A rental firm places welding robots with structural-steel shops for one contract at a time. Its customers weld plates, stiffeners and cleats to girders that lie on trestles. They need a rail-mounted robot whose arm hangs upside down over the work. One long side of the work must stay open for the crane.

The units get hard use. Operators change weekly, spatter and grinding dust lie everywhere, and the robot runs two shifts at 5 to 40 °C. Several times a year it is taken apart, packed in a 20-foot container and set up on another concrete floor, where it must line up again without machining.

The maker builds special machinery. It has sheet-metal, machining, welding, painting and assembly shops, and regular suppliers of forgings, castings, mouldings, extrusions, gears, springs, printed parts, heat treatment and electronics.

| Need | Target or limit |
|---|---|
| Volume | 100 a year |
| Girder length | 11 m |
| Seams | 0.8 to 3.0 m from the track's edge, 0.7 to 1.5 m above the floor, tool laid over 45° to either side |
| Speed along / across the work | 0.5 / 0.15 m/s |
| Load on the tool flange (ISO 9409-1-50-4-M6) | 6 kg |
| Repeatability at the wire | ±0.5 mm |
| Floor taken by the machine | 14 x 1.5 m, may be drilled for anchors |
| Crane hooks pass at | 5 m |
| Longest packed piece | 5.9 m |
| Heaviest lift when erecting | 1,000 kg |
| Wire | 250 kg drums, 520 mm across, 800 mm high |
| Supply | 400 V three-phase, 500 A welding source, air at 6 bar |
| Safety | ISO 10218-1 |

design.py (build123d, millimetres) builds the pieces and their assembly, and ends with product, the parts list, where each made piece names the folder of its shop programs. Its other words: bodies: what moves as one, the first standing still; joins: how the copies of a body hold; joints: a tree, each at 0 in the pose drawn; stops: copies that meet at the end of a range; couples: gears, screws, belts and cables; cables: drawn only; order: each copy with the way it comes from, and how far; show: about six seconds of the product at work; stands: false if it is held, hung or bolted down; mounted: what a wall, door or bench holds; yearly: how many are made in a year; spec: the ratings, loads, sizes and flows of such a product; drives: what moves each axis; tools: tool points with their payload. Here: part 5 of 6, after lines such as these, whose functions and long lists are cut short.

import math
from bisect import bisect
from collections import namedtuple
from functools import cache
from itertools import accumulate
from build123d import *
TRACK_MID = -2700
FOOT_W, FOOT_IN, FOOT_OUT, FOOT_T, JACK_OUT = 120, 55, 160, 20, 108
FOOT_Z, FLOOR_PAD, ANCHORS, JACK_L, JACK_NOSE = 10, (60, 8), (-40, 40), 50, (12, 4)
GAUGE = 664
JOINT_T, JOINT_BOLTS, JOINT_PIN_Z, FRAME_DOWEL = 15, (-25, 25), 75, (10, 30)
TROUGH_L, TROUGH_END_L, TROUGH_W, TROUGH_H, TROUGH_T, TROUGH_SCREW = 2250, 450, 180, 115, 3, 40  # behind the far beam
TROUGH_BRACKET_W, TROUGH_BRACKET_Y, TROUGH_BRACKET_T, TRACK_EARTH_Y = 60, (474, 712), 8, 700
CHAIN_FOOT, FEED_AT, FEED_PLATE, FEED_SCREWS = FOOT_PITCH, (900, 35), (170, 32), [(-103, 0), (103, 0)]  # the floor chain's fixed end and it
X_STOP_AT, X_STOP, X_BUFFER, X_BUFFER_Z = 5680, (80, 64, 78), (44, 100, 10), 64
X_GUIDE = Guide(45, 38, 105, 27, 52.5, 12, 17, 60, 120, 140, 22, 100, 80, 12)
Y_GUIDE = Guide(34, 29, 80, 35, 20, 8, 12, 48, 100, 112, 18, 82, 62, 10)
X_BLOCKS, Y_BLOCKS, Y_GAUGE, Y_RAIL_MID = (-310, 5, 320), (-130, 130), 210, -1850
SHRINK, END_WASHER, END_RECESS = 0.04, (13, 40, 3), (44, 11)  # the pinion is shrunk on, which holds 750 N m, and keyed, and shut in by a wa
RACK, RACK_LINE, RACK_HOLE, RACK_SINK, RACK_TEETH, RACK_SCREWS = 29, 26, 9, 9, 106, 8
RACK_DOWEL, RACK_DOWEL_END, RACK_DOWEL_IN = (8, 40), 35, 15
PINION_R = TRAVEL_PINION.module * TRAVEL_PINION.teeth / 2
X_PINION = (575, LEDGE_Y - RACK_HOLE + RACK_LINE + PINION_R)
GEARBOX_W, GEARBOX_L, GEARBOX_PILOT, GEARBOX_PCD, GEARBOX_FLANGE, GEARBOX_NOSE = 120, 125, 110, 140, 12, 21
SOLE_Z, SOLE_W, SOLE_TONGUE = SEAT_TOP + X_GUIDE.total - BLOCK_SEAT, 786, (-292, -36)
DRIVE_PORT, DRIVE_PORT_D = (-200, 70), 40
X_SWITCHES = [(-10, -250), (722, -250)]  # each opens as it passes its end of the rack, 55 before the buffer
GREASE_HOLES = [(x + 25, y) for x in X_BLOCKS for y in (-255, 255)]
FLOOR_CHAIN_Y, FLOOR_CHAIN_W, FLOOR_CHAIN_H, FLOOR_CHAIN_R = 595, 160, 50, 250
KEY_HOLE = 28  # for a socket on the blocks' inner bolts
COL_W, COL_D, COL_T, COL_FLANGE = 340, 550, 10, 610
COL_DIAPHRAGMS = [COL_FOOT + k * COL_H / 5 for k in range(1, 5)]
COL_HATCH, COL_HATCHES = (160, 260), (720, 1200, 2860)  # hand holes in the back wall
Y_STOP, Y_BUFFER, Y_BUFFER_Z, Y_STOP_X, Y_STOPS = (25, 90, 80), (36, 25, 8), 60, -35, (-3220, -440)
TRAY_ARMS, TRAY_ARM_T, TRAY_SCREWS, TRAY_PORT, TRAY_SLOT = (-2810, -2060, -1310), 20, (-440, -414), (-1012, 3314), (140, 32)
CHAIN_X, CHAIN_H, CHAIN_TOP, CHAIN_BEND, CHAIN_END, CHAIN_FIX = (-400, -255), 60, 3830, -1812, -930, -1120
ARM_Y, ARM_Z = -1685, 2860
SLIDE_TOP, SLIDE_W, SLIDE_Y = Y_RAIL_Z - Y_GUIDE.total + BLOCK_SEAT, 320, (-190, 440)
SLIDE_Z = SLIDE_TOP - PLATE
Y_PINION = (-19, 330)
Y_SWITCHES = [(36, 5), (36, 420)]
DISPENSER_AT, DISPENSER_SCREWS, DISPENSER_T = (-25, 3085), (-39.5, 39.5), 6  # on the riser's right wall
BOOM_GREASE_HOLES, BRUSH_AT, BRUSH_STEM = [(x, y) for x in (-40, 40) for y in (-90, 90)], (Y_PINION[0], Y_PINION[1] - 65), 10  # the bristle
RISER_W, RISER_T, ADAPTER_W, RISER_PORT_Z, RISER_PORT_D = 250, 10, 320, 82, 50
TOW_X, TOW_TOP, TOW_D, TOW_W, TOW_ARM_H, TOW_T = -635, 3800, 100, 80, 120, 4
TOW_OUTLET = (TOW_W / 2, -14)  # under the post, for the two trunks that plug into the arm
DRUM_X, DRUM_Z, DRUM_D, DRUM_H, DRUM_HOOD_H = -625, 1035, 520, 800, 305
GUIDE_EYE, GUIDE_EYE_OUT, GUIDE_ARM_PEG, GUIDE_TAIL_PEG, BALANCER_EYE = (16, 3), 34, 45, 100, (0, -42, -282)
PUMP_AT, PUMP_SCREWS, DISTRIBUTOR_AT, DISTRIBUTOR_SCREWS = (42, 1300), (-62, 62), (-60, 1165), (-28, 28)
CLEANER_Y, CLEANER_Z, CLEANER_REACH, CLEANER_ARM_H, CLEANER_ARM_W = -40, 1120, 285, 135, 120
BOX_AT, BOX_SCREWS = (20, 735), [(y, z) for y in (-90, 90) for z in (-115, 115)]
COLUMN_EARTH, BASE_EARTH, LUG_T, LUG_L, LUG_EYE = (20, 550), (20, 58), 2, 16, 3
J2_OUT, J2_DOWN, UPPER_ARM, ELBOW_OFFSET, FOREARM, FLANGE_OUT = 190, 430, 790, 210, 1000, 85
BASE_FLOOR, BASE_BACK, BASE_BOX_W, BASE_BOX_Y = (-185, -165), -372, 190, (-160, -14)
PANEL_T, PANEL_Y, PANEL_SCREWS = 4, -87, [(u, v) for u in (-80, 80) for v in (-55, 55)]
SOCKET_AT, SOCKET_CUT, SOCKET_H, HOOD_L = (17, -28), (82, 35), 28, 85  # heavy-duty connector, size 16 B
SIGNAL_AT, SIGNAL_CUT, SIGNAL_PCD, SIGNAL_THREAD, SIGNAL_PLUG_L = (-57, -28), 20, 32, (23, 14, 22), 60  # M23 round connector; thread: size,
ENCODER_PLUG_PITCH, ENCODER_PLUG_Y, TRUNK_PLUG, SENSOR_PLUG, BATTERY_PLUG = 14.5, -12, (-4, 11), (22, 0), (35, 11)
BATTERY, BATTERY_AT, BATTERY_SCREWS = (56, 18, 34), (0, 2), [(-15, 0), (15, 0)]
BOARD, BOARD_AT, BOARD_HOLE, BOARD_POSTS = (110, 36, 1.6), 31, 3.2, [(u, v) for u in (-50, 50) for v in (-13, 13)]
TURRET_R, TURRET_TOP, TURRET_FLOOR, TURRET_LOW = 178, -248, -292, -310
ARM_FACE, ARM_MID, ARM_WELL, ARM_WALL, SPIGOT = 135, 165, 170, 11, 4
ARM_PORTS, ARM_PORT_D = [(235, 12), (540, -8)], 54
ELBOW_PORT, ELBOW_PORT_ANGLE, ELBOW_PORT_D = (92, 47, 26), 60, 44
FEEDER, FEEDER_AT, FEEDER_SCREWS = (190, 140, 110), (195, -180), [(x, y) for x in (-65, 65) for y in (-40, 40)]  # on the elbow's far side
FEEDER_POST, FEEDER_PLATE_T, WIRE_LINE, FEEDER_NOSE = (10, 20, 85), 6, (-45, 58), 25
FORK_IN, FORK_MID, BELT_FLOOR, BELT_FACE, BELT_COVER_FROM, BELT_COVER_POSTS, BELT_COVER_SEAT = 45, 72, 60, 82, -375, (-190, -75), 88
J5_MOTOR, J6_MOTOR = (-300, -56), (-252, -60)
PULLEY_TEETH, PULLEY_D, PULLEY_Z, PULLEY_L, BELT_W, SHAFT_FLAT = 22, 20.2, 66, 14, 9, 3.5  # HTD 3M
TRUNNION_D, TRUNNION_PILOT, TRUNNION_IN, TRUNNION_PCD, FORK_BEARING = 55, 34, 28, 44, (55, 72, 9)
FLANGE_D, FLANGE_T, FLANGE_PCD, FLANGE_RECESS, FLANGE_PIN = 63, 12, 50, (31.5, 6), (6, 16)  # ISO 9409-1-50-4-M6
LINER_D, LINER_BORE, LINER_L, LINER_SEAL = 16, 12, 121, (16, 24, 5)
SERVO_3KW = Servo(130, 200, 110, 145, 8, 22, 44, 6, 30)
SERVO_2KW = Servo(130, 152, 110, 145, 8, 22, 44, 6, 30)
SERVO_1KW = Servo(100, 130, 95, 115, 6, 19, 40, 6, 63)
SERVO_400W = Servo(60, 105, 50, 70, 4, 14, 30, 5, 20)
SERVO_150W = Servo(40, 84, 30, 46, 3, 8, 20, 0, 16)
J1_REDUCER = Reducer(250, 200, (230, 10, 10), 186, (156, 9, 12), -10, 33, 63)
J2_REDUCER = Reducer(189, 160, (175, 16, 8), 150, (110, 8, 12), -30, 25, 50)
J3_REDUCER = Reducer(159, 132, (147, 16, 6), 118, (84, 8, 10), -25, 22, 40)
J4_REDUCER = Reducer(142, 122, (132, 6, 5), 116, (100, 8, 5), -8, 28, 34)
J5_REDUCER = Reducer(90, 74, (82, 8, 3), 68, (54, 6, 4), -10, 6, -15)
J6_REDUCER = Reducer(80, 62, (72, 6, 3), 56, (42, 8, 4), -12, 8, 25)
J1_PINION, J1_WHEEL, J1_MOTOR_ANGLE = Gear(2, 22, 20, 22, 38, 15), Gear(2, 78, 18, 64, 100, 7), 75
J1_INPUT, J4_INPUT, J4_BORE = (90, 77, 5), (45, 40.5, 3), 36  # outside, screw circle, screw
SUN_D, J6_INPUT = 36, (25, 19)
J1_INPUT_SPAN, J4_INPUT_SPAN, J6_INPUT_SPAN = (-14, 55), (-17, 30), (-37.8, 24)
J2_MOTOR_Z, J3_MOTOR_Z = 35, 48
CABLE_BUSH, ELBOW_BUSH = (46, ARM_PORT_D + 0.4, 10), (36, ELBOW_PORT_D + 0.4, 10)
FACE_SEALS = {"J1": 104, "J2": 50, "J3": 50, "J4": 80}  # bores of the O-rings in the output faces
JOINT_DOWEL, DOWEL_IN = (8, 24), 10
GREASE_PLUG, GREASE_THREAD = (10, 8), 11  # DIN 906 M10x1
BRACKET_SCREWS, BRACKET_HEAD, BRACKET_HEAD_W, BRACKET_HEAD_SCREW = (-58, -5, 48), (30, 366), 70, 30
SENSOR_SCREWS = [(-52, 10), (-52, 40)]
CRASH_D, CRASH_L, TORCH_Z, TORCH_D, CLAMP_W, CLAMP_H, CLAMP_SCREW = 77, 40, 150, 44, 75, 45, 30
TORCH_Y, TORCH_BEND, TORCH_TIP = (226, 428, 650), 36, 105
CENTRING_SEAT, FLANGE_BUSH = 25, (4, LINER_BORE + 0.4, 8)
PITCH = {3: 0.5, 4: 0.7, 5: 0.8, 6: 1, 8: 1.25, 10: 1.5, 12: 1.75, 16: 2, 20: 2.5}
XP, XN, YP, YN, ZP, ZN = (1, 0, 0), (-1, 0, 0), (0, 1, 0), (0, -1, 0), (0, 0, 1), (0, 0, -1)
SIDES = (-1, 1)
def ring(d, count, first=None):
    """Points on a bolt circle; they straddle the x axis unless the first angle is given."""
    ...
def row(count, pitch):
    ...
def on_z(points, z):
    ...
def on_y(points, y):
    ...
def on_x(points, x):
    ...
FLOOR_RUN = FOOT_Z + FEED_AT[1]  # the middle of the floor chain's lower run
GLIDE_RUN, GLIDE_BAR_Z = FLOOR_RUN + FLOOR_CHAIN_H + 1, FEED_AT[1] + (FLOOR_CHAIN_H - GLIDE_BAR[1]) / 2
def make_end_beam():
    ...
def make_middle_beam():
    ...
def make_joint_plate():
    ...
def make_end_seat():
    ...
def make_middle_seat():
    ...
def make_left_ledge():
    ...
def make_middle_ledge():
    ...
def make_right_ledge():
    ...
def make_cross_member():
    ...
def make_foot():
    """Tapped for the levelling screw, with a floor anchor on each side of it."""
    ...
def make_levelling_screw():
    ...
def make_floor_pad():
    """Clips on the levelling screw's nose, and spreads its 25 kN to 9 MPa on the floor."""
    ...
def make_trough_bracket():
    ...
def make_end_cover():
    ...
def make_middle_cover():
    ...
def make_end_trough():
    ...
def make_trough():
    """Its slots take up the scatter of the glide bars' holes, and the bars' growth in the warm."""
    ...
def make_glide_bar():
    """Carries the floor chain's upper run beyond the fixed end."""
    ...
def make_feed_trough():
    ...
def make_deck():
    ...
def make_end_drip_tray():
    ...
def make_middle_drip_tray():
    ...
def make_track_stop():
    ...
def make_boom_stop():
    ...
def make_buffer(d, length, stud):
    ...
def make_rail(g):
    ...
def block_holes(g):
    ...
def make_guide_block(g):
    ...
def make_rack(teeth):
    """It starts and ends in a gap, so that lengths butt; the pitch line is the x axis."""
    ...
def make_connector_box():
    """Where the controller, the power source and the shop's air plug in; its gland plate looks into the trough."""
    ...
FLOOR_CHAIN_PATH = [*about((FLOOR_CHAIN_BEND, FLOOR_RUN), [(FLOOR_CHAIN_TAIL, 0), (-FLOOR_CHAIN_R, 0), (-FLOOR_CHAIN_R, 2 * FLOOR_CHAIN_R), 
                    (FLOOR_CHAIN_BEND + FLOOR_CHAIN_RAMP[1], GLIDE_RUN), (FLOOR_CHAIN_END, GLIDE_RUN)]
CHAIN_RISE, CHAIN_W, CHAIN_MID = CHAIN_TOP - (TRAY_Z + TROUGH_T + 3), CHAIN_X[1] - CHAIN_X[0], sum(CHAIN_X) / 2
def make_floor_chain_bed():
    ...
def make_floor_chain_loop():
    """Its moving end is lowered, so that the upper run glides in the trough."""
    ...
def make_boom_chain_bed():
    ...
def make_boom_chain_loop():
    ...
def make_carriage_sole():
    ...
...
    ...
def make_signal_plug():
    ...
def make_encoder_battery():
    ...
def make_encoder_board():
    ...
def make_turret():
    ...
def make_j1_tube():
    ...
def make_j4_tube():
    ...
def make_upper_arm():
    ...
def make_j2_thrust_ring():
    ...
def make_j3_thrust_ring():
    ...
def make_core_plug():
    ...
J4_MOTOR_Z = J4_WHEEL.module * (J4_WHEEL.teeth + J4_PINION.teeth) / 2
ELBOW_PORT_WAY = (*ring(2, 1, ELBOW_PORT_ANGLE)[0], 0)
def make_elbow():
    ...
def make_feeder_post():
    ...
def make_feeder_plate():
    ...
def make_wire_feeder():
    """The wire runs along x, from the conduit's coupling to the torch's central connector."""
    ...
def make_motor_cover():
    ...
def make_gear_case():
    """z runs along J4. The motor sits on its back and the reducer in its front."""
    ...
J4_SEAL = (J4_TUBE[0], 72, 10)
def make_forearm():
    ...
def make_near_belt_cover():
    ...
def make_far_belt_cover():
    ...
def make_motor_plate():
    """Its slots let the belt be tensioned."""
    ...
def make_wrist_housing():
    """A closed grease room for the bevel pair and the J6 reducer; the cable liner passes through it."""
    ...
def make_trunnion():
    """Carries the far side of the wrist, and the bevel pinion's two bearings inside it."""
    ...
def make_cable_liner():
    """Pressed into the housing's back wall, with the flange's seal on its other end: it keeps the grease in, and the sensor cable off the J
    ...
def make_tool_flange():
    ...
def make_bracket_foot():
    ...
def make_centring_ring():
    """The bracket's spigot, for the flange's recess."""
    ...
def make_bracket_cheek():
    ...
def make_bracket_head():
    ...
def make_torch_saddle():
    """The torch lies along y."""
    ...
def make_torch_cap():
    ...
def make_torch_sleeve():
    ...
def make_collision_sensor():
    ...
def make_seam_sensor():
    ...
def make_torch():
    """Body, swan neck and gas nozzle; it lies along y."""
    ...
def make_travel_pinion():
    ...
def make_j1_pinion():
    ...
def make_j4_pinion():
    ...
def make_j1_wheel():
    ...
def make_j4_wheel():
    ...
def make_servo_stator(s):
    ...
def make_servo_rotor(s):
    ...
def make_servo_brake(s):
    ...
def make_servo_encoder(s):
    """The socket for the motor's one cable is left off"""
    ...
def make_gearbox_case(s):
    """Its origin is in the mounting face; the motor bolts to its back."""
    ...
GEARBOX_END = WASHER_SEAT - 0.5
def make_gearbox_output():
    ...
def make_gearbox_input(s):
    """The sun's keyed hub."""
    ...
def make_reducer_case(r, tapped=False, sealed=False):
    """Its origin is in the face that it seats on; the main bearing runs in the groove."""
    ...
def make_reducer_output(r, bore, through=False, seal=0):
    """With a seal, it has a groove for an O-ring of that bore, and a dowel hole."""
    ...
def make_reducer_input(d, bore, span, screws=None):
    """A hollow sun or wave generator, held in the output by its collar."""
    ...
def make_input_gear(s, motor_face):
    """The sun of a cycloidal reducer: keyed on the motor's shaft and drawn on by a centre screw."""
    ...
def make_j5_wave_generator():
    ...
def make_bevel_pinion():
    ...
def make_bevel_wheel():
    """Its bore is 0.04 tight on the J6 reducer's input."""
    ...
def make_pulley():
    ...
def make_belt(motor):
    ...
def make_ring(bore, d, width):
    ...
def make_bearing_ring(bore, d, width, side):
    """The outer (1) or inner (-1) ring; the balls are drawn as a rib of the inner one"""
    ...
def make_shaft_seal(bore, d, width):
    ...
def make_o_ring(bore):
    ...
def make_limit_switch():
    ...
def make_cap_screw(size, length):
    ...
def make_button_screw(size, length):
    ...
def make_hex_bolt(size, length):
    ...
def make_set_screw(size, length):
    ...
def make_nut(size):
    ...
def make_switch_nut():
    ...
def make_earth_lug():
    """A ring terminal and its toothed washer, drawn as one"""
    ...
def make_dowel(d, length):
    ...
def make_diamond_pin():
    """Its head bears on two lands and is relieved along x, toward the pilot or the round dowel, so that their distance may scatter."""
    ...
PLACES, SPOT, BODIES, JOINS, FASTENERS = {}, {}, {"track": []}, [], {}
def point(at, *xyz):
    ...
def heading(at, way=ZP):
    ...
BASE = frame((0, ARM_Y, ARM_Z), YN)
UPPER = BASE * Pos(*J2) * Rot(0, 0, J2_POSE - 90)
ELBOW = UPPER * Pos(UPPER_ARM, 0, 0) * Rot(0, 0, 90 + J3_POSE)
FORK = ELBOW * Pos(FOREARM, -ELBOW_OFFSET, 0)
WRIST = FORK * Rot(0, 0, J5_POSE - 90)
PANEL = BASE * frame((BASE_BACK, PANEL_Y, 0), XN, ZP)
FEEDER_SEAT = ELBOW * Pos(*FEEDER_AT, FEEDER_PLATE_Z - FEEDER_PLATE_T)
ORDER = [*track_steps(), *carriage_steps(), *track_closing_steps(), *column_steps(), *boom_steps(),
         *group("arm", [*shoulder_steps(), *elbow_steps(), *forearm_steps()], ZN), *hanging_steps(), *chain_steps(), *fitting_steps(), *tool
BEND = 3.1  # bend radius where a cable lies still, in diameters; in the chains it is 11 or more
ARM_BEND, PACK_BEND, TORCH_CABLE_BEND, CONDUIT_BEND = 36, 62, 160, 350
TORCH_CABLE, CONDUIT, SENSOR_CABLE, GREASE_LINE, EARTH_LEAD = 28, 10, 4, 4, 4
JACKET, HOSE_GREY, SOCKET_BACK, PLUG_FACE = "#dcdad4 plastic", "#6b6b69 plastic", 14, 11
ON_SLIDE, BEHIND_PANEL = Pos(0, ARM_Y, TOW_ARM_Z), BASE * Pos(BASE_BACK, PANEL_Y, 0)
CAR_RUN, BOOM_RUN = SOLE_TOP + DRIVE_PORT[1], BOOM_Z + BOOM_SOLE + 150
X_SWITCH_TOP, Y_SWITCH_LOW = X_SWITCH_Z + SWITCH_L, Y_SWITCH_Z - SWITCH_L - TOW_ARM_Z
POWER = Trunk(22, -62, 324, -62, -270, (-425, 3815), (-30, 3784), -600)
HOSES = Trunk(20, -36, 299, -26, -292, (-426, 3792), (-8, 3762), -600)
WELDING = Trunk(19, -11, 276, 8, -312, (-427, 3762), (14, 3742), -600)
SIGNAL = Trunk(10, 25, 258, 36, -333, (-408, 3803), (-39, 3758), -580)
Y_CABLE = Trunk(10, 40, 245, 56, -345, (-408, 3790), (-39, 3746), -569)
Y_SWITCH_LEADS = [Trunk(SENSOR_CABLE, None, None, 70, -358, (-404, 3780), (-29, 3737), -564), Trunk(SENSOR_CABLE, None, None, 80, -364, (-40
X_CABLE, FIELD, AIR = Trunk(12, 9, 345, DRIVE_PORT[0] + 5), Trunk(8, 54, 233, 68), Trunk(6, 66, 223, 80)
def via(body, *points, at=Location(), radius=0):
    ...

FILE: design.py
def cable(d, corners, finish=JACKET):
    """Runs straight from corner to corner, and round each on an arc."""
    ways = [(b.at - a.at).normalized() for a, b in zip(corners, corners[1:])]
    through = []
    for corner, come, go in zip(corners, ways[:1] + ways, ways + ways[-1:]):
        r, half = corner.radius or BEND * d, math.radians(come.get_angle(go)) / 2
        arc = [(come * -r * math.tan(half), come), ((go - come).normalized() * r * (1 / math.cos(half) - 1), (come + go).normalized()), (go * r * math.tan(half), go)] if r * half > 0.5 else [(Vector(), go)]
        through += [[corner.body, [round(v, 2) for v in corner.at + shift], [round(v, 4) for v in way]] for shift, way in arc]
    return {"d": d, "finish": finish, "through": through}


def beside(corners, offset):
    """A way that keeps its distance from another round every corner."""
    ways, offset, out = [(b.at - a.at).normalized() for a, b in zip(corners, corners[1:])], Vector(offset), []
    for corner, come, go in zip(corners, ways[:1] + ways, ways + ways[-1:]):
        offset -= come * (offset.dot(come + go) / come.dot(come + go))
        out.append(corner._replace(at=corner.at + offset))
    return out


def to_carriage(t):
    """From the connector box's gland plate round the floor chain, and in through the carriage's back."""
    lane, wall = FLOOR_CHAIN_Y + t.floor, FLOOR_CHAIN_Y + TROUGH_W / 2 - TROUGH_T
    gland = TRACK_MID + FEED_AT[0] - t.floor
    return [*via("track", *on_z([(gland, wall), (gland, lane), (TRACK_MID, lane)], FLOOR_RUN)), *via("carriage", *on_y(FLOOR_CHAIN_PATH[1:-1], lane), radius=FLOOR_CHAIN_R - 1),
            *via("carriage", *on_x([(lane, GLIDE_RUN), (lane, CAR_RUN), (t.column, CAR_RUN)], t.inlet))]


def to_tow_post(t):
    """Up through the column's clamps, out of the boom, round its chain, back along the tow bar and into the top of the tow post."""
    r, top, (bar, level), (y, z) = (CHAIN_RISE - CHAIN_H) / 2, CHAIN_TOP - CHAIN_H / 2, t.bar, t.head
    shift = t.boom - WELDING.boom
    outlet, turn = TRAY_PORT[0] + 4 - shift, CHAIN_END - 75 + shift
    return [*via("carriage", (0, t.column, COL_HATCHES[-1]), (shift, t.column, BOOM_RUN), (shift, -560, BOOM_RUN), *on_z([(shift, outlet), (t.boom, outlet), (t.boom, CHAIN_FIX - 20)], top - 2 * r)),
            *via("slide", (t.boom, CHAIN_BEND - r, top - 2 * r), (t.boom, CHAIN_BEND - r, top), radius=r - 1),
            *via("slide", (t.boom, turn, top), (bar, turn, level), (bar, turn - 200, level), (bar, ARM_Y + 200, z), (bar + 10, ARM_Y + y, z), (t.post, ARM_Y + y, z))]


def from_track(t):
    return [*to_carriage(t), *via("carriage", (0, t.column, CAR_RUN)), *to_tow_post(t)]


def to_plug(t, side, socket, length):
    """Out of the foot of the tow post, and into a plug on the arm's base."""
    x, y = TOW_X + TOW_OUTLET[0] + side[0], TOW_OUTLET[1] + side[1]
    return cable(t.d, from_track(t) + via("slide", (x, y, 60), (x, y, -70), at=ON_SLIDE) + via("slide", (*socket, BASE_BACK - x), (*socket, PANEL_T + length), at=PANEL), HOSE_GREY)


def to_riser(t, y, z):
    """From the tow post along the tow arm."""
    return via("slide", (t.post, t.head[0] + 12, z), (-250, y, z), at=ON_SLIDE)


def to_feeder(t, side):
    """Down through J1 beside the harness, and in one wide loop behind the upper arm into the feeder's top."""
    lane = beside(PACK_WAY, (side * 10.2, 0, 0))
    return cable(t.d, from_track(t) + to_riser(t, -side * 10.2, 4) + via("slide", (side * 10.2, -side * 10.2, 4), at=ON_SLIDE) + lane, HOSE_GREY)


def wire_way():
    """From the drum up through the eyes of both guides, in an arch over to the balancer and down to the feeder. The arch pays out for Y, and the balancer for the arm."""
    low, high = (Vector(point(SPOT[f"Guide eye-{k}"], 0, 0, GUIDE_EYE_OUT)) for k in (1, 2))
    hook, slope, outlet = Vector(point(SPOT["Balancer-1"], *BALANCER_EYE)), Vector(-100, 450, 380), DRUM_Z + DRUM_H + DRUM_HOOD_H + 74
    inlet = -FEEDER[0] / 2 - FEEDER_NOSE
    return [*via("carriage", (DRUM_X, 0, outlet), (DRUM_X, 0, outlet + 130), low - (high - low) / 4, high + (high - low) * 0.75, radius=CONDUIT_BEND),
            *via("slide", hook + slope * 2, hook - slope * 0.6, radius=CONDUIT_BEND),
            *via("elbow", *[(x, WIRE_LINE[0], -WIRE_LINE[1]) for x in (inlet - 700, inlet)], at=FEEDER_SEAT, radius=CONDUIT_BEND)]


def grease_line(x, y):
    """From the distributor down the column, under the trunks, through the ribs' windows and the sole to a runner block."""
    side, run = math.copysign(1, y), CAR_RUN - 25
    level = DISTRIBUTOR_AT[1] - 2.5 + 2 * side
    return cable(GREASE_LINE, via("carriage", *on_x([(-COL_D / 2, level), (side * 40, level), (side * 40, run)], DISTRIBUTOR_AT[0] + 4 * round(x / 300)),
                                  (0.7 * x, side * 110, run), (x, y, run), (x, y, SOLE_Z - 8), (x, side * (GAUGE - X_GUIDE.wide) / 2, SOLE_Z - 8)))


def boom_grease_line(x, y):
    """From the dispenser through the riser and the slide plate to a runner block."""
    side = math.copysign(1, x)
    lane, level = DISPENSER_AT[0] + math.copysign(4 + side, y), DISPENSER_AT[1] + 1.5 - 2.5 * side
    return cable(GREASE_LINE, via("slide", (RISER_W / 2, lane, level), (x + 40, lane, level), (x, y, level), (x, y, SLIDE_TOP + 8),
                                  (side * (Y_GAUGE - Y_GUIDE.wide) / 2, y, SLIDE_TOP + 8), at=Pos(0, ARM_Y, 0)))


def earth_lead(lug, corners):
    return cable(EARTH_LEAD, corners + via(corners[0].body, (LUG_L + 14, 0, LUG_EYE), (LUG_L, 0, LUG_EYE), at=SPOT[f"Earth lug-{lug}"]), "#7fa53a plastic")


def board_plug(plug):
    return PLUG_FACE, BOARD_AT - plug[1], plug[0]


def to_board(d, start, plug, loop):
    """A lead behind the panel that loops out and back to a plug of the encoder board."""
    end = board_plug(plug)
    return cable(d, via("slide", start, (loop, *start[1:]), (loop, *end[1:]), end, at=BEHIND_PANEL))


def from_box(y, z, *points):
    """From the back of the junction box into the column."""
    return via("carriage", (COL_W / 2, BOX_AT[0] + y, BOX_AT[1] + z), (points[0][0], BOX_AT[0] + y, BOX_AT[1] + z), *points)


def switch_lead(t, gland, lane, *end):
    """From the junction box to one of the slide's limit switches."""
    return cable(t.d, from_box(*gland, (25, t.column, COL_DIAPHRAGMS[0] - 130), (0, t.column, COL_DIAPHRAGMS[0] - 50)) + to_tow_post(t) + to_riser(t, *lane) + via("slide", *end, at=ON_SLIDE))


HARNESS_Z, PACK_Z = 12, -7  # side by side in the J1 tube
PACK_WAY = (via("slide", (0, -40, PACK_Z), at=BASE) + via("turret", (0, -385, PACK_Z), (122, -545, PACK_Z - 15), at=BASE, radius=PACK_BEND)
            + via("upper arm", (450, -680, -280), (340, -1020, -280), at=BASE, radius=2 * PACK_BEND)
            + via("elbow", *on_z([(30, FEEDER[1] / 2 + 90), (30, FEEDER[1] / 2)], -WIRE_LINE[1]), at=FEEDER_SEAT, radius=2 * PACK_BEND))
THROUGH_J1 = via("slide", (0, -165, HARNESS_Z), at=BASE) + via("turret", (0, TURRET_LOW, HARNESS_Z), (0, -385, HARNESS_Z), (122, -532, HARNESS_Z), at=BASE, radius=2 * ARM_BEND)
J2_LOOP = via("turret", (310, -532, HARNESS_Z), (290, -600, -85), at=BASE, radius=ARM_BEND)
THROUGH_UPPER_ARM = via("upper arm", (*ARM_PORTS[0], 45), *on_z(ARM_PORTS, ARM_MID + 18), (*ARM_PORTS[1], 85), at=UPPER, radius=ARM_BEND)
J3_LOOP = via("upper arm", (120, -1000, -110), (130, -1095, -85), at=BASE, radius=ARM_BEND)
ELBOW_APPROACH, ELBOW_ENTRY = (Vector(ELBOW_PORT) + Vector(ELBOW_PORT_WAY) * k for k in (60, -30))
THROUGH_J4 = via("elbow", ELBOW_ENTRY, (85, -ELBOW_OFFSET, ELBOW_PORT[2]), (185, -ELBOW_OFFSET, 0), at=ELBOW, radius=2 * ARM_BEND) + via("forearm", (-560, 0, 0), at=FORK)
TO_ELBOW = THROUGH_J1 + J2_LOOP + THROUGH_UPPER_ARM + J3_LOOP + via("elbow", ELBOW_APPROACH, at=ELBOW, radius=ARM_BEND)
ARM_WAY = TO_ELBOW + THROUGH_J4
IN_ELBOW, IN_FOREARM = len(TO_ELBOW) + 1, len(ARM_WAY)


def branch(d, lane, start, corners, end):
    """From behind the panel, in its lane (x, z) of the harness along the first corners of the arm's way, and then to its own end."""
    return cable(d, [*via("slide", start, (lane[0] - BASE_BACK, start[1], HARNESS_Z + lane[1]), at=BEHIND_PANEL), *beside(ARM_WAY, (lane[0], -lane[1], 0))[:corners], *end], "black rubber")


TERMINALS = [(SOCKET_BACK, SOCKET_AT[1] + v, SOCKET_AT[0] + u) for u, v in ((-25, -10), (-15, 10), (-5, 0), (5, 12), (15, -12), (25, -6))]

CABLES = [
    cable(X_CABLE.d, to_carriage(X_CABLE) + via("carriage", *on_y([(455, CAR_RUN), (455, 530), (X_PINION[0] - 43, 530)], X_CABLE.column))),
    cable(Y_CABLE.d, from_track(Y_CABLE) + to_riser(Y_CABLE, 0, -12) + via("slide", (-70, 0, -12), (-8, 90, -12), (-8, 220, -12), (Y_PINION[0], 220, -95), (Y_PINION[0], Y_PINION[1] - 34, -95), at=ON_SLIDE)),
    to_plug(POWER, (-7, -7), SOCKET_AT, SOCKET_H + HOOD_L),
    to_plug(SIGNAL, (13, -8), SIGNAL_AT, SIGNAL_PLUG_L),
    # Welding. The hoses for gas and water and the feeder's cable, 8 across each, are drawn as their bundle
    to_feeder(HOSES, 1),
    to_feeder(WELDING, -1),
    cable(CONDUIT, wire_way(), "clear"),
    cable(TORCH_CABLE, via("elbow", *[(FEEDER[0] / 2 + x, WIRE_LINE[0], -WIRE_LINE[1]) for x in (FEEDER_NOSE, 120)], at=FEEDER_SEAT, radius=TORCH_CABLE_BEND)
          + via("forearm", (-300, -90, -170), (-60, -290, 20), at=FORK, radius=TORCH_CABLE_BEND)
          + via("flange", *[(BRACKET_HEAD[0], y, TORCH_Z) for y in (-130, TORCH_Y[0])], at=WRIST, radius=TORCH_CABLE_BEND), HOSE_GREY),
    # The junction box, and what hangs on it
    cable(FIELD.d, to_carriage(FIELD) + from_box(0, 0, (45, FIELD.column, CAR_RUN))[::-1]),
    cable(AIR.d, to_carriage(AIR) + from_box(11, 0, (45, AIR.column, CAR_RUN))[::-1]),
    cable(6, from_box(-11, 0, (60, 0, PUMP_AT[1] + 4), (PUMP_AT[0], -150, PUMP_AT[1] + 4), (PUMP_AT[0], -COL_D / 2, PUMP_AT[1] + 4))),
    *[cable(6, via("carriage", (190, y, BOX_AT[1] + 95), *on_z([(190, y), (250 + y, y), (250 + y, CLEANER_Y + 90)], CLEANER_Z + 130))) for y in (90, 100)],  # the cleaner's cable and air hose
    cable(SENSOR_CABLE, from_box(-6, -11, (80, -10, CAR_RUN + 35), (80, -120, CAR_RUN + 35), (*X_SWITCHES[0], CAR_RUN + 35), (*X_SWITCHES[0], X_SWITCH_TOP))),
    cable(SENSOR_CABLE, from_box(6, -11, (82, 26, CAR_RUN + 30), (300, DRIVE_PORT[0] - 10, CAR_RUN + 20), (370, DRIVE_PORT[0] - 10, CAR_RUN), (430, DRIVE_PORT[0] - 10, CAR_RUN), (560, -290, CAR_RUN),
                                 (*X_SWITCHES[1], CAR_RUN), (*X_SWITCHES[1], X_SWITCH_TOP))),
    switch_lead(Y_SWITCH_LEADS[0], (0, 11), (-3, 19), (-90, -3, 19), (*Y_SWITCHES[0], 70), (*Y_SWITCHES[0], Y_SWITCH_LOW)),
    switch_lead(Y_SWITCH_LEADS[1], (7, 11), (3, 19), (-60, 3, 19), (10, 70, 12), (10, 200, 12), (90, 350, 12), (*Y_SWITCHES[1], 120), (*Y_SWITCHES[1], Y_SWITCH_LOW)),
    # Grease, from the pump through the distributor to the track's six blocks, and from the dispenser to the boom's four and the brush on its pinion; the track's racks are greased by hand
    cable(6, via("carriage", (PUMP_AT[0], -COL_D / 2, PUMP_AT[1] - 4), (PUMP_AT[0], -225, PUMP_AT[1] - 4), (DISTRIBUTOR_AT[0], -225, DISTRIBUTOR_AT[1] + 5), (DISTRIBUTOR_AT[0], -COL_D / 2, DISTRIBUTOR_AT[1] + 5))),
    *[grease_line(*hole) for hole in GREASE_HOLES],
    *[boom_grease_line(*hole) for hole in BOOM_GREASE_HOLES],
    cable(GREASE_LINE, via("slide", *on_z([(RISER_W / 2, DISPENSER_AT[0]), (BRUSH_AT[0], DISPENSER_AT[0]), BRUSH_AT], DISPENSER_AT[1] - 5), (*BRUSH_AT, SLIDE_Z), at=Pos(0, ARM_Y, 0))),
    # Protective earth of the track, the column and the arm's base
    earth_lead(1, via("track", (FEED_AT[0] - 120, 30, 15), at=Pos(TRACK_MID, TRACK_EARTH_Y, FOOT_Z))),
    earth_lead(3, via("carriage", *on_x([(BOX_AT[0], BOX_AT[1] - z) for z in (95, 135)], COL_W / 2 + 12))),
    earth_lead(2, via("slide", *[(x, SOCKET_AT[1], SOCKET_AT[0] + 35) for x in (SOCKET_BACK, 220)], at=BEHIND_PANEL)),
    # The arm: motors, brakes and encoders. The encoders' cores leave the jackets behind the socket and plug into the board
    branch(9, (-4.7, -4), TERMINALS[0], 3, via("turret", (-10, -470, HARNESS_Z), (J1_MOTOR[0], -524, 0), (J1_MOTOR[0], -524, J1_MOTOR[1] + 44), at=BASE)),
    branch(9, (4.7, -4), TERMINALS[1], 2, via("turret", (5, -345, 8), (108, -345, 8), (108, -345, -178), (J2_OUT, -345, -178), (J2_OUT, 44 - J2_DOWN, -178), at=BASE)),
    branch(8, (0, 3.3), TERMINALS[2], IN_ELBOW, via("elbow", (66, 0, 16), (SERVO_1KW.frame / 2, 0, 16), at=ELBOW)),
    branch(6, (7.2, 3.3), TERMINALS[3], IN_ELBOW, via("elbow", (100, -40, 25), (100, -100, 48), (85, -150, J4_MOTOR_Z), (85, 20 - ELBOW_OFFSET, J4_MOTOR_Z), at=ELBOW)),
    branch(5, (-5, 7.7), TERMINALS[5], IN_FOREARM, via("forearm", (-395, -37, 6), (J5_MOTOR[0] - 20, -46, 6), at=FORK)),
    branch(5, (-7, 2.8), TERMINALS[4], IN_FOREARM, via("forearm", (-395, -37, -4), (-362, -42, -8), (-338, -42, -32), (-318, -38.3, -32), (-290, -38.3, -32), (J6_MOTOR[0] - 20, -49, -32), at=FORK)),
    *[to_board(3, (SOCKET_BACK, SOCKET_AT[1] + 15, z + 5), (x, ENCODER_PLUG_Y), 46) for x, (_, _, z) in zip(row(6, ENCODER_PLUG_PITCH), TERMINALS)],
    to_board(6, (SOCKET_BACK, *SIGNAL_AT[::-1]), TRUNK_PLUG, 75),
    *[to_board(1.5, (BATTERY[2], BATTERY_AT[1], 22 + pole), (BATTERY_PLUG[0] + pole, BATTERY_PLUG[1]), 41) for pole in (0, 2.5)],
    # The tool's sensors, through the hollow wrist
    branch(SENSOR_CABLE, (3.8, 8.2), board_plug(SENSOR_PLUG), IN_FOREARM, via("forearm", (-420, 0, 0), (-190, 0, 0), (-96, -75, 0), at=FORK) + via("wrist", (0, -75, 0), at=WRIST, radius=30)
           + via("flange", (0, 125, 0), (SENSOR_SCREWS[0][0] + 18, 125, 0), at=WRIST)),
    cable(SENSOR_CABLE, via("flange", (SENSOR_SCREWS[0][0] + 18, 205, 30), (-8, 205, 30), (-8, 270, 40), (-8, 275, 88), (22, BRACKET_HEAD[1] - 36, 88), at=WRIST)),
]


def copies(piece, solid):
    return [spot * solid for spot in PLACES[piece]]


if __name__ == "__main__":
    assembly = Compound(children=[
        *copies("Middle beam", make_middle_beam()),  # Middle beam
        *copies("Cross member", make_cross_member()),  # Cross member
        *copies("Middle seat", make_middle_seat()),  # Middle seat
        *copies("Joint plate", make_joint_plate()),  # Joint plate
        *copies("Foot", make_foot()),  # Foot
        *copies("Levelling screw", make_levelling_screw()),  # Levelling screw
        *copies("Floor pad", make_floor_pad()),  # Floor pad
        *copies("Trough bracket", make_trough_bracket()),  # Trough bracket
        *copies("Frame dowel", make_dowel(*FRAME_DOWEL)),  # Frame dowel
        *copies("Middle ledge", make_middle_ledge()),  # Middle ledge
        *copies("End beam", make_end_beam()),  # End beam
        *copies("End seat", make_end_seat()),  # End seat
        *copies("Right ledge", make_right_ledge()),  # Right ledge
        *copies("Left ledge", make_left_ledge()),  # Left ledge
        *copies("Track rail", make_rail(X_GUIDE)),  # Track rail
        *copies("Rack", make_rack(RACK_TEETH)),  # Rack
        *copies("Long dowel", make_dowel(*RACK_DOWEL)),  # Long dowel
        *copies("Middle drip tray", make_middle_drip_tray()),  # Middle drip tray
        *copies("End drip tray", make_end_drip_tray()),  # End drip tray

        *copies("Deck", make_deck()),  # Deck
        *copies("End trough", make_end_trough()),  # End trough
        *copies("Trough", make_trough()),  # Trough
        *copies("Feed trough", make_feed_trough()),  # Feed trough
        *copies("Glide bar", make_glide_bar()),  # Glide bar
        *copies("Floor chain bed", make_floor_chain_bed()),  # Floor chain bed
        *copies("Connector box", make_connector_box()),  # Connector box
        *copies("Earth lug", make_earth_lug()),  # Earth lug
        *copies("Carriage sole", make_carriage_sole()),  # Carriage sole
        *copies("Carriage side", make_carriage_side()),  # Carriage side
        *copies("Carriage back", make_carriage_back()),  # Carriage back
        *copies("Carriage hatch", make_carriage_hatch()),  # Carriage hatch
        *copies("Chain pad", make_chain_pad()),  # Chain pad
        *copies("Chain arm", make_chain_arm()),  # Chain arm
        *copies("Carriage end", make_carriage_end()),  # Carriage end
        *copies("Carriage drive end", make_carriage_drive_end()),  # Carriage drive end
        *copies("Carriage rib", make_carriage_rib()),  # Carriage rib
        *copies("Carriage top", make_carriage_top()),  # Carriage top
        *copies("Hole cap", make_plug(KEY_HOLE, KEY_HOLE + 4, 1.5)),  # Hole cap
        *copies("Drive hood", make_drive_hood()),  # Drive hood
        *copies("Apron", make_apron()),  # Apron
        *copies("Column dowel", make_dowel(16, 40)),  # Column dowel
        *copies("Track block", make_guide_block(X_GUIDE)),  # Track block
        *copies("Limit switch", make_limit_switch()),  # Limit switch
        *copies("Switch nut", make_switch_nut()),  # Switch nut
        *copies("Floor chain loop", make_floor_chain_loop()),  # Floor chain loop
        *copies("X gearbox input", make_gearbox_input(SERVO_2KW)),  # X gearbox input
        *copies("Servo 2 kW stator", make_servo_stator(SERVO_2KW)),  # Servo 2 kW stator
        *copies("Servo 2 kW rotor", make_servo_rotor(SERVO_2KW)),  # Servo 2 kW rotor
        *copies("Servo 2 kW brake", make_servo_brake(SERVO_2KW)),  # Servo 2 kW brake
        *copies("Servo 2 kW encoder", make_servo_encoder(SERVO_2KW)),  # Servo 2 kW encoder
        *copies("X gearbox case", make_gearbox_case(SERVO_2KW)),  # X gearbox case
        *copies("X gearbox output", make_gearbox_output()),  # X gearbox output
        *copies("Travel pinion", make_travel_pinion()),  # Travel pinion
        *copies("End washer", make_ring(*END_WASHER)),  # End washer
        *copies("Drive hood lid", make_drive_hood_lid()),  # Drive hood lid
        *copies("Track stop", make_track_stop()),  # Track stop
        *copies("Track buffer", make_buffer(*X_BUFFER)),  # Track buffer
        *copies("Middle cover", make_middle_cover()),  # Middle cover
        *copies("End cover", make_end_cover()),  # End cover
        *copies("Column left", make_column_left()),  # Column left
        *copies("Column right", make_column_right()),  # Column right
        *copies("Column front", make_column_front()),  # Column front
        *copies("Column back", make_column_back()),  # Column back
        *copies("Column hatch", make_column_hatch()),  # Column hatch
        *copies("Cable clamp", make_cable_clamp()),  # Cable clamp
        *copies("Name plate", make_name_plate()),  # Name plate
        *copies("Column foot", make_column_foot()),  # Column foot
        *copies("Column head", make_column_head()),  # Column head
        *copies("Column diaphragm", make_column_diaphragm()),  # Column diaphragm
        *copies("Foot gusset", make_foot_gusset()),  # Foot gusset
        *copies("Head gusset", make_head_gusset()),  # Head gusset
        *copies("Side gusset", make_side_gusset()),  # Side gusset
        *copies("Boom sole", make_boom_sole()),  # Boom sole
        *copies("Boom left", make_boom_left()),  # Boom left
        *copies("Boom right", make_boom_right()),  # Boom right
        *copies("Boom diaphragm", make_boom_diaphragm()),  # Boom diaphragm
        *copies("Boom cap", make_boom_cap()),  # Boom cap
        *copies("Boom gusset", make_boom_gusset()),  # Boom gusset
        *copies("Lifting boss", make_lifting_boss()),  # Lifting boss
        *copies("Boom rail", make_rail(Y_GUIDE)),  # Boom rail
        *copies("Short rack", make_rack(RACK_TEETH // 2)),  # Short rack
        *copies("Slide plate", make_slide_plate()),  # Slide plate
        *copies("Riser", make_riser()),  # Riser
        *copies("Slide hood", make_slide_hood()),  # Slide hood
        *copies("Slide hood side", make_slide_hood_side()),  # Slide hood side
        *copies("Arm adapter", make_arm_adapter()),  # Arm adapter
        *copies("Boom block", make_guide_block(Y_GUIDE)),  # Boom block
        *copies("Grease brush", make_grease_brush()),  # Grease brush
        *copies("Grease dispenser", make_grease_dispenser()),  # Grease dispenser
        *copies("Y gearbox input", make_gearbox_input(SERVO_1KW)),  # Y gearbox input
        *copies("Servo 1.3 kW stator", make_servo_stator(SERVO_1KW)),  # Servo 1.3 kW stator
        *copies("Servo 1.3 kW rotor", make_servo_rotor(SERVO_1KW)),  # Servo 1.3 kW rotor
        *copies("Servo 1.3 kW brake", make_servo_brake(SERVO_1KW)),  # Servo 1.3 kW brake
        *copies("Servo 1.3 kW encoder", make_servo_encoder(SERVO_1KW)),  # Servo 1.3 kW encoder
        *copies("Y gearbox case", make_gearbox_case(SERVO_1KW)),  # Y gearbox case
        *copies("Y gearbox output", make_gearbox_output()),  # Y gearbox output
        *copies("Boom stop", make_boom_stop()),  # Boom stop
        *copies("Boom buffer", make_buffer(*Y_BUFFER)),  # Boom buffer
        *copies("Rail guard", make_rail_guard()),  # Rail guard
        *copies("Guard end", make_guard_end()),  # Guard end
        *copies("Turret", make_turret()),  # Turret
        *copies("Base", make_base()),  # Base
        *copies("Connector panel", make_connector_panel()),  # Connector panel
        *copies("J1 tube", make_j1_tube()),  # J1 tube
        *copies("Cable bush", make_ring(*CABLE_BUSH)),  # Cable bush
        *copies("J1 reducer case", make_reducer_case(J1_REDUCER, sealed=True)),  # J1 reducer case
        *copies("J1 reducer output", make_reducer_output(J1_REDUCER, J1_INPUT[0], seal=FACE_SEALS["J1"])),  # J1 reducer output
        *copies("J1 reducer input", make_reducer_input(J1_INPUT[0], J1_WHEEL.bore, J1_INPUT_SPAN, J1_INPUT)),  # J1 reducer input
        *copies("J1 O ring", make_o_ring(J1_REDUCER.pilot - 3.6)),  # J1 O ring
        *copies("J1 face O ring", make_o_ring(FACE_SEALS["J1"])),  # J1 face O ring
        *copies("J1 wheel", make_j1_wheel()),  # J1 wheel
        *copies("Servo 3 kW stator", make_servo_stator(SERVO_3KW)),  # Servo 3 kW stator
        *copies("Servo 3 kW rotor", make_servo_rotor(SERVO_3KW)),  # Servo 3 kW rotor
        *copies("Servo 3 kW brake", make_servo_brake(SERVO_3KW)),  # Servo 3 kW brake
        *copies("Servo 3 kW encoder", make_servo_encoder(SERVO_3KW)),  # Servo 3 kW encoder
        *copies("J1 pinion", make_j1_pinion()),  # J1 pinion
        *copies("J2 reducer case", make_reducer_case(J2_REDUCER, sealed=True)),  # J2 reducer case
        *copies("J2 reducer output", make_reducer_output(J2_REDUCER, SUN_D, seal=FACE_SEALS["J2"])),  # J2 reducer output
        *copies("J2 reducer input", make_input_gear(SERVO_3KW, J2_MOTOR_Z - J2_SEAT)),  # J2 reducer input
        *copies("J2 O ring", make_o_ring(J2_REDUCER.pilot - 3.6)),  # J2 O ring
        *copies("J2 face O ring", make_o_ring(FACE_SEALS["J2"])),  # J2 face O ring
        *copies("J1 seal", make_shaft_seal(*J1_SEAL)),  # J1 seal
        *copies("Grease plug", make_set_screw(*GREASE_PLUG)),  # Grease plug
        *copies("Board post", make_ring(3, 4.2, 10)),  # Board post
        *copies("Encoder board", make_encoder_board()),  # Encoder board
        *copies("Encoder battery", make_encoder_battery()),  # Encoder battery
        *copies("Socket", make_socket()),  # Socket
        *copies("Power plug", make_power_plug()),  # Power plug
        *copies("Signal socket", make_signal_socket()),  # Signal socket
        *copies("Signal plug", make_signal_plug()),  # Signal plug
        *copies("Joint dowel", make_dowel(*JOINT_DOWEL)),  # Joint dowel
        *copies("Diamond pin", make_diamond_pin()),  # Diamond pin
        *copies("Upper arm", make_upper_arm()),  # Upper arm
        *copies("J2 thrust ring", make_j2_thrust_ring()),  # J2 thrust ring
        *copies("J3 thrust ring", make_j3_thrust_ring()),  # J3 thrust ring
        *copies("Elbow", make_elbow()),  # Elbow
        *copies("Core plug", make_core_plug()),  # Core plug
        *copies("Elbow bush", make_ring(*ELBOW_BUSH)),  # Elbow bush
        *copies("J3 reducer case", make_reducer_case(J3_REDUCER, sealed=True)),  # J3 reducer case
        *copies("J3 reducer output", make_reducer_output(J3_REDUCER, SUN_D, seal=FACE_SEALS["J3"])),  # J3 reducer output
        *copies("J3 reducer input", make_input_gear(SERVO_1KW, J3_MOTOR_Z - J3_SEAT)),  # J3 reducer input
        *copies("J3 O ring", make_o_ring(J3_REDUCER.pilot - 3.6)),  # J3 O ring
        *copies("J3 face O ring", make_o_ring(FACE_SEALS["J3"])),  # J3 face O ring
        *copies("Motor cover", make_motor_cover()),  # Motor cover
        *copies("Gear case", make_gear_case()),  # Gear case
        *copies("Forearm", make_forearm()),  # Forearm
        *copies("Trunnion", make_trunnion()),  # Trunnion
        *copies("Bevel pinion", make_bevel_pinion()),  # Bevel pinion
        *copies("Pinion bearing outer", make_ring(13.2, 19, 5)),  # Pinion bearing outer
        *copies("Pinion bearing inner", make_ring(10, 12.9, 5)),  # Pinion bearing inner
        *copies("Fork bearing inner", make_bearing_ring(*FORK_BEARING, -1)),  # Fork bearing inner
        *copies("Fork bearing outer", make_bearing_ring(*FORK_BEARING, 1)),  # Fork bearing outer
        *copies("Wrist housing", make_wrist_housing()),  # Wrist housing
        *copies("J6 reducer case", make_reducer_case(J6_REDUCER, sealed=True)),  # J6 reducer case
        *copies("J6 reducer output", make_reducer_output(J6_REDUCER, J6_INPUT[0])),  # J6 reducer output
        *copies("J6 reducer input", make_reducer_input(*J6_INPUT, J6_INPUT_SPAN)),  # J6 reducer input
        *copies("Bevel wheel", make_bevel_wheel()),  # Bevel wheel
        *copies("Tool flange", make_tool_flange()),  # Tool flange
        *copies("Cable liner", make_cable_liner()),  # Cable liner
        *copies("Flange bush", make_ring(*FLANGE_BUSH)),  # Flange bush
        *copies("Liner seal", make_shaft_seal(*LINER_SEAL)),  # Liner seal
        *copies("J6 O ring", make_o_ring(J6_REDUCER.pilot - 3.6)),  # J6 O ring
        *copies("Trunnion O ring", make_o_ring(TRUNNION_PILOT - 0.5)),  # Trunnion O ring
        *copies("J5 reducer case", make_reducer_case(J5_REDUCER)),  # J5 reducer case
        *copies("J5 reducer output", make_reducer_output(J5_REDUCER, SUN_D, through=True)),  # J5 reducer output
        *copies("J5 reducer input", make_j5_wave_generator()),  # J5 reducer input
        *copies("Pinion spacer", make_ring(10.1, 13, PULLEY_Z - BELT_FLOOR)),  # Pinion spacer
        *copies("Servo 150 W stator", make_servo_stator(SERVO_150W)),  # Servo 150 W stator
        *copies("Servo 150 W rotor", make_servo_rotor(SERVO_150W)),  # Servo 150 W rotor
        *copies("Servo 150 W brake", make_servo_brake(SERVO_150W)),  # Servo 150 W brake
        *copies("Servo 150 W encoder", make_servo_encoder(SERVO_150W)),  # Servo 150 W encoder
        *copies("Motor plate", make_motor_plate()),  # Motor plate
        *copies("Pulley", make_pulley()),  # Pulley
        *copies("J5 belt", make_belt(J5_MOTOR)),  # J5 belt
        *copies("Near belt cover", make_near_belt_cover()),  # Near belt cover
        *copies("J6 belt", make_belt(J6_MOTOR)),  # J6 belt
        *copies("Far belt cover", make_far_belt_cover()),  # Far belt cover
        *copies("J4 reducer case", make_reducer_case(J4_REDUCER, tapped=True, sealed=True)),  # J4 reducer case
        *copies("J4 reducer output", make_reducer_output(J4_REDUCER, J4_INPUT[0], through=True, seal=FACE_SEALS["J4"])),  # J4 reducer output
        *copies("J4 reducer input", make_reducer_input(J4_INPUT[0], J4_BORE, J4_INPUT_SPAN, J4_INPUT)),  # J4 reducer input
        *copies("J4 wheel", make_j4_wheel()),  # J4 wheel
        *copies("J4 tube", make_j4_tube()),  # J4 tube
        *copies("J4 seal", make_shaft_seal(*J4_SEAL)),  # J4 seal
        *copies("J4 O ring", make_o_ring(J4_REDUCER.pilot - 3.6)),  # J4 O ring
        *copies("J4 face O ring", make_o_ring(FACE_SEALS["J4"])),  # J4 face O ring
        *copies("Servo 400 W stator", make_servo_stator(SERVO_400W)),  # Servo 400 W stator
        *copies("Servo 400 W rotor", make_servo_rotor(SERVO_400W)),  # Servo 400 W rotor
        *copies("Servo 400 W brake", make_servo_brake(SERVO_400W)),  # Servo 400 W brake
        *copies("Servo 400 W encoder", make_servo_encoder(SERVO_400W)),  # Servo 400 W encoder
        *copies("J4 pinion", make_j4_pinion()),  # J4 pinion
        *copies("Tray pad", make_tray_pad()),  # Tray pad
        *copies("Tray arm", make_tray_arm()),  # Tray arm
        *copies("Tow plate", make_tow_plate()),  # Tow plate
        *copies("Tow arm", make_tow_arm()),  # Tow arm
        *copies("Tow post", make_tow_post()),  # Tow post
        *copies("Tow head", make_tow_head()),  # Tow head
        *copies("Chain tray", make_chain_tray()),  # Chain tray
        *copies("Boom chain bed", make_boom_chain_bed()),  # Boom chain bed
        *copies("Tow gusset", make_tow_gusset()),  # Tow gusset
        *copies("Tow bar", make_tow_bar()),  # Tow bar
        *copies("Outrigger", make_outrigger()),  # Outrigger
        *copies("Boom chain loop", make_boom_chain_loop()),  # Boom chain loop
        *copies("Balancer", make_balancer()),  # Balancer
        *copies("Wire feeder", make_wire_feeder()),  # Wire feeder
        *copies("Feeder plate", make_feeder_plate()),  # Feeder plate
        *copies("Feeder post", make_feeder_post()),  # Feeder post
        *copies("Shelf back", make_shelf_back()),  # Shelf back
        *copies("Shelf cheek", make_shelf_cheek()),  # Shelf cheek
        *copies("Shelf plate", make_shelf_plate()),  # Shelf plate
        *copies("Shelf post", make_shelf_post()),  # Shelf post
        *copies("Drum", make_drum()),  # Drum
        *copies("Drum hood", make_drum_hood()),  # Drum hood
        *copies("Shelf bar", make_shelf_bar()),  # Shelf bar
        *copies("Hoop", make_hoop()),  # Hoop
        *copies("Wire outlet", make_wire_outlet()),  # Wire outlet
        *copies("Guide plate", make_guide_plate()),  # Guide plate
        *copies("Guide arm", make_guide_arm()),  # Guide arm
        *copies("Guide tube", make_guide_tube()),  # Guide tube
        *copies("Tube plug", make_tube_plug()),  # Tube plug
        *copies("Guide eye", make_guide_eye()),  # Guide eye
        *copies("Cleaner plate", make_cleaner_plate()),  # Cleaner plate
        *copies("Grease pump", make_grease_pump()),  # Grease pump
        *copies("Grease distributor", make_grease_distributor()),  # Grease distributor
        *copies("Cleaner arm", make_cleaner_arm()),  # Cleaner arm
        *copies("Torch cleaner", make_torch_cleaner()),  # Torch cleaner
        *copies("Junction box", make_junction_box()),  # Junction box
        *copies("Bracket foot", make_bracket_foot()),  # Bracket foot
        *copies("Centring ring", make_centring_ring()),  # Centring ring
        *copies("Bracket cheek", make_bracket_cheek()),  # Bracket cheek
        *copies("Flange dowel", make_dowel(*FLANGE_PIN)),  # Flange dowel
        *copies("Seam sensor", make_seam_sensor()),  # Seam sensor
        *copies("Bracket head", make_bracket_head()),  # Bracket head
        *copies("Collision sensor", make_collision_sensor()),  # Collision sensor
        *copies("Torch saddle", make_torch_saddle()),  # Torch saddle
        *copies("Torch", make_torch()),  # Torch
        *copies("Torch sleeve", make_torch_sleeve()),  # Torch sleeve
        *copies("Torch cap", make_torch_cap()),  # Torch cap
        *copies("Button screw M6x12", make_button_screw(6, 12)),  # Button screw M6x12
        *copies("Button screw M6x16", make_button_screw(6, 16)),  # Button screw M6x16
        *copies("Cap screw M3x8", make_cap_screw(3, 8)),  # Cap screw M3x8
        *copies("Cap screw M3x10", make_cap_screw(3, 10)),  # Cap screw M3x10
        *copies("Cap screw M3x16", make_cap_screw(3, 16)),  # Cap screw M3x16
        *copies("Cap screw M3x35", make_cap_screw(3, 35)),  # Cap screw M3x35
        *copies("Cap screw M4x8", make_cap_screw(4, 8)),  # Cap screw M4x8
        *copies("Cap screw M4x12", make_cap_screw(4, 12)),  # Cap screw M4x12
        *copies("Cap screw M4x16", make_cap_screw(4, 16)),  # Cap screw M4x16
        *copies("Cap screw M4x20", make_cap_screw(4, 20)),  # Cap screw M4x20
        *copies("Cap screw M4x25", make_cap_screw(4, 25)),  # Cap screw M4x25
        *copies("Cap screw M4x30", make_cap_screw(4, 30)),  # Cap screw M4x30
        *copies("Cap screw M4x35", make_cap_screw(4, 35)),  # Cap screw M4x35
        *copies("Cap screw M5x12", make_cap_screw(5, 12)),  # Cap screw M5x12
        *copies("Cap screw M5x20", make_cap_screw(5, 20)),  # Cap screw M5x20
        *copies("Cap screw M5x35", make_cap_screw(5, 35)),  # Cap screw M5x35
        *copies("Cap screw M5x40", make_cap_screw(5, 40)),  # Cap screw M5x40
        *copies("Cap screw M5x55", make_cap_screw(5, 55)),  # Cap screw M5x55
        *copies("Cap screw M6x10", make_cap_screw(6, 10)),  # Cap screw M6x10
        *copies("Cap screw M6x20", make_cap_screw(6, 20)),  # Cap screw M6x20
        *copies("Cap screw M6x25", make_cap_screw(6, 25)),  # Cap screw M6x25
        *copies("Cap screw M6x35", make_cap_screw(6, 35)),  # Cap screw M6x35
        *copies("Cap screw M6x40", make_cap_screw(6, 40)),  # Cap screw M6x40
        *copies("Cap screw M6x45", make_cap_screw(6, 45)),  # Cap screw M6x45
        *copies("Cap screw M8x16", make_cap_screw(8, 16)),  # Cap screw M8x16
        *copies("Cap screw M8x20", make_cap_screw(8, 20)),  # Cap screw M8x20
        *copies("Cap screw M8x25", make_cap_screw(8, 25)),  # Cap screw M8x25
        *copies("Cap screw M8x30", make_cap_screw(8, 30)),  # Cap screw M8x30
        *copies("Cap screw M8x35", make_cap_screw(8, 35)),  # Cap screw M8x35
        *copies("Cap screw M8x40", make_cap_screw(8, 40)),  # Cap screw M8x40
        *copies("Cap screw M8x110", make_cap_screw(8, 110)),  # Cap screw M8x110
        *copies("Cap screw M10x20", make_cap_screw(10, 20)),  # Cap screw M10x20
        *copies("Cap screw M10x35", make_cap_screw(10, 35)),  # Cap screw M10x35
        *copies("Cap screw M10x50", make_cap_screw(10, 50)),  # Cap screw M10x50
        *copies("Cap screw M10x60", make_cap_screw(10, 60)),  # Cap screw M10x60
        *copies("Cap screw M10x100", make_cap_screw(10, 100)),  # Cap screw M10x100
        *copies("Cap screw M12x40", make_cap_screw(12, 40)),  # Cap screw M12x40
        *copies("Cap screw M12x65", make_cap_screw(12, 65)),  # Cap screw M12x65
        *copies("Cap screw M12x100", make_cap_screw(12, 100)),  # Cap screw M12x100
        *copies("Cap screw M16x45", make_cap_screw(16, 45)),  # Cap screw M16x45
        *copies("Cap screw M20x45", make_cap_screw(20, 45)),  # Cap screw M20x45
        *copies("Cap screw M20x50", make_cap_screw(20, 50)),  # Cap screw M20x50
        *copies("Hex bolt M12x25", make_hex_bolt(12, 25)),  # Hex bolt M12x25
        *copies("Hex bolt M12x40", make_hex_bolt(12, 40)),  # Hex bolt M12x40
        *copies("Hex bolt M12x45", make_hex_bolt(12, 45)),  # Hex bolt M12x45
        *copies("Nut M6", make_nut(6)),  # Nut M6
        *copies("Nut M8", make_nut(8)),  # Nut M8
        *copies("Nut M12", make_nut(12)),  # Nut M12
        *copies("Nut M20", make_nut(20)),  # Nut M20
        *copies("Set screw M3x5", make_set_screw(3, 5)),  # Set screw M3x5
        *copies("Set screw M5x6", make_set_screw(5, 6)),  # Set screw M5x6
    ])

WHITE, RED, GREY, BLACK, CHAIN_GREY = "#e9e6df paint", "#c4161c paint", "#4d4e4b paint", "#1d1d1d paint", "#a5a49d"
S355, S235, A356, IRON, AL6061, GEAR_STEEL = "structural steel S355", "mild steel S235", "aluminium A356", "ductile iron", "aluminium 6061-T6", "case-hardening steel 16MnCr5"


def made(material, finish, *names, **more):
    return {name: {"folder": name.lower().replace(" ", "_"), "material": material, "finish": finish, **more} for name in names}


def bought(what, finish, grams, material="steel", threads=()):
    return {"bought": what, "finish": finish, "material": material, "grams": grams, **({"threads": list(threads)} if threads else {})}


def threads(size, points, way, depth, male=False, pitch=None):
    """Threads that start at the points and run along way."""
    return [{"male": male, "d": size, "pitch": pitch or PITCH[size], "from": list(p), "to": [a + depth * b for a, b in zip(p, way)]} for p in points]


def block_threads(g):
    return threads(g.bolt, on_z(block_holes(g), g.total), ZN, g.flange)


def servo_pieces(name, s, rating, grams, encoder="absolute encoder"):
    what = f"AC servo motor {rating}, {s.frame} frame, with 24 V spring brake and {encoder}"
    return {f"{name} stator": bought(what, "black paint", round(0.58 * grams)),
            f"{name} rotor": bought(what, "steel", round(0.27 * grams), threads=threads(6, [(0, 0, s.reach)], ZN, 16) if s.key else ()),
            f"{name} brake": bought(what, "blackened steel", round(0.12 * grams)), f"{name} encoder": bought(what, "black plastic", round(0.03 * grams))}


def reducer_pieces(joint, r, what, grams, case_tapped=False, output_tapped=True, input_threads=()):
    size = r.out_screws[2]
    return {f"{joint} reducer case": bought(what, RED if joint == "J3" else "blackened steel", grams[0], threads=threads(r.case_screws[2], on_z(bolts(r.case_screws), 0), ZP, r.flange) * case_tapped),
            f"{joint} reducer output": bought(what, "blackened steel", grams[1], threads=threads(size, on_z(bolts(r.out_screws), r.face), ZN, 2 * size + 4) * output_tapped),
            f"{joint} reducer input": bought(what, "steel", grams[2], threads=input_threads)}


def gearbox_pieces(axis, s, ratio):
    what = f"planetary gearbox size 120, {ratio}:1, 150 N m rated, 450 N m peak"
    return {f"{axis} gearbox case": bought(what, "aluminium", 5200, threads=threads(s.screw, on_z(ring(s.pcd, 4, 0), -GEARBOX_L), ZP, 18)),
            f"{axis} gearbox output": bought(what, "steel", 3000, threads=threads(12, [(0, 0, GEARBOX_END)], ZN, 28)), f"{axis} gearbox input": bought(what, "steel", 300)}


def hinge(name, on, moves, at, limits=None, pose=0):
    return {"name": name, "type": "hinge", "on": on, "moves": moves, "at": point(at), "axis": heading(at), **({"range": [a - pose for a in limits]} if limits else {})}


def spindle(body, on, copy):
    """A shaft that turns all round, about the axis of one of its copies."""
    return hinge(body, on, body, SPOT[copy])


def geared(follows, drive, ratio, *between, unit=False):
    return {"follows": follows, "drive": drive, "ratio": ratio, "between": list(between), **({"unit": True} if unit else {})}


def drive(joint, motor, copy, rated, peak, speed, **more):
    return {"joint": joint, "by": [f"{motor} stator-{copy}", f"{motor} rotor-{copy}"], "rated": rated, "peak": peak, "speed": speed, "brake": True, **more}


Y_RANGE = [stop - side * Y_BUFFER[1] - ARM_Y - edge for stop, side, edge in zip(Y_STOPS, SIDES, SLIDE_Y)]
PER_MM = 180 / (math.pi * PINION_R)

product = {
    "name": "Eight-axis cantilever welding robot",
    "yearly": 100,
    "pieces": {
        **made(S355, GREY, "End seat", "Middle seat", "Joint plate", "Left ledge", "Middle ledge", "Right ledge", "Cross member", "Trough bracket", "Track stop", "Cleaner plate"),
        **made(S355, GREY, "Foot", threads=threads(20, [(0, JACK_OUT, 0)], ZP, FOOT_T)),
        **made(S235, GREY, "End beam", "Middle beam", "End cover", "Middle cover", "End trough", "Trough", "Feed trough", "Deck", "End drip tray", "Middle drip tray", "Cleaner arm", "Connector panel"),
        **made(S355, RED, "Carriage sole", "Carriage side", "Carriage back", "Carriage end", "Carriage drive end", "Carriage rib", "Carriage top", "Chain pad", "Chain arm"),
        **made(S235, RED, "Apron", "Carriage hatch", "Drive hood", "Drive hood lid", "Rail guard", "Guard end", "Slide hood", "Slide hood side", "Shelf back", "Shelf cheek", "Shelf bar", "Shelf plate", "Shelf post", "Hoop"),
        **made(S355, WHITE, "Column foot", "Column left", "Column right", "Column front", "Column back", "Column diaphragm", "Column head", "Foot gusset", "Head gusset", "Side gusset", "Boom gusset",
               "Boom sole", "Boom left", "Boom right", "Boom cap", "Boom diaphragm", "Lifting boss", "Slide plate", "Riser", "Arm adapter"),
        **made(S235, WHITE, "Column hatch", "Tray pad", "Tray arm", "Chain tray", "Tow plate", "Tow arm", "Tow post", "Tow head", "Tow gusset", "Outrigger"),
        **made(S235, f"{CHAIN_GREY} paint", "Tow bar", "Name plate"),
        **made(S235, BLACK, "Guide plate", "Guide arm", "Guide tube", "Boom stop"),
        **made(S235, "zinc steel", "Motor plate"),
        **made(IRON, "#74746f paint", "Base"),
        **made(IRON, RED, "Turret"),
        **made(A356, RED, "Upper arm", "Elbow", "Forearm"),
        **made(AL6061, RED, "Gear case", "Wrist housing"),
        **made("PA12", RED, "Motor cover", "Near belt cover", "Far belt cover"),
        **made(AL6061, "aluminium", "Core plug", "Bracket foot", "Bracket cheek", "Bracket head", "Torch saddle", "Torch cap", "Feeder plate", "Feeder post"),
        **made("steel C45", "blackened steel", "J1 tube", "J4 tube", "Trunnion", "Tool flange", "Centring ring", "J2 thrust ring", "J3 thrust ring"),
        **made("stainless steel 304", "steel", "Cable liner"),
        **made(GEAR_STEEL, "steel", "Travel pinion", "J1 pinion", "J1 wheel", "J4 pinion", "J4 wheel"),
        **made("FR4", "green plastic", "Encoder board"),
        "Levelling screw": bought("levelling screw M20x50 with hardened clip-on floor pad 60", "blackened steel", 200, threads=threads(20, [(0, 0, 0)], ZN, JACK_L, True)),
        "Floor pad": bought("levelling screw M20x50 with hardened clip-on floor pad 60", "blackened steel", 175),
        "Track rail": bought("profile rail size 45, 2835 long", "#55565a paint", 29500),
        "Track block": bought("flanged ball runner block size 45 with scrapers", "steel", 2800, threads=block_threads(X_GUIDE)),
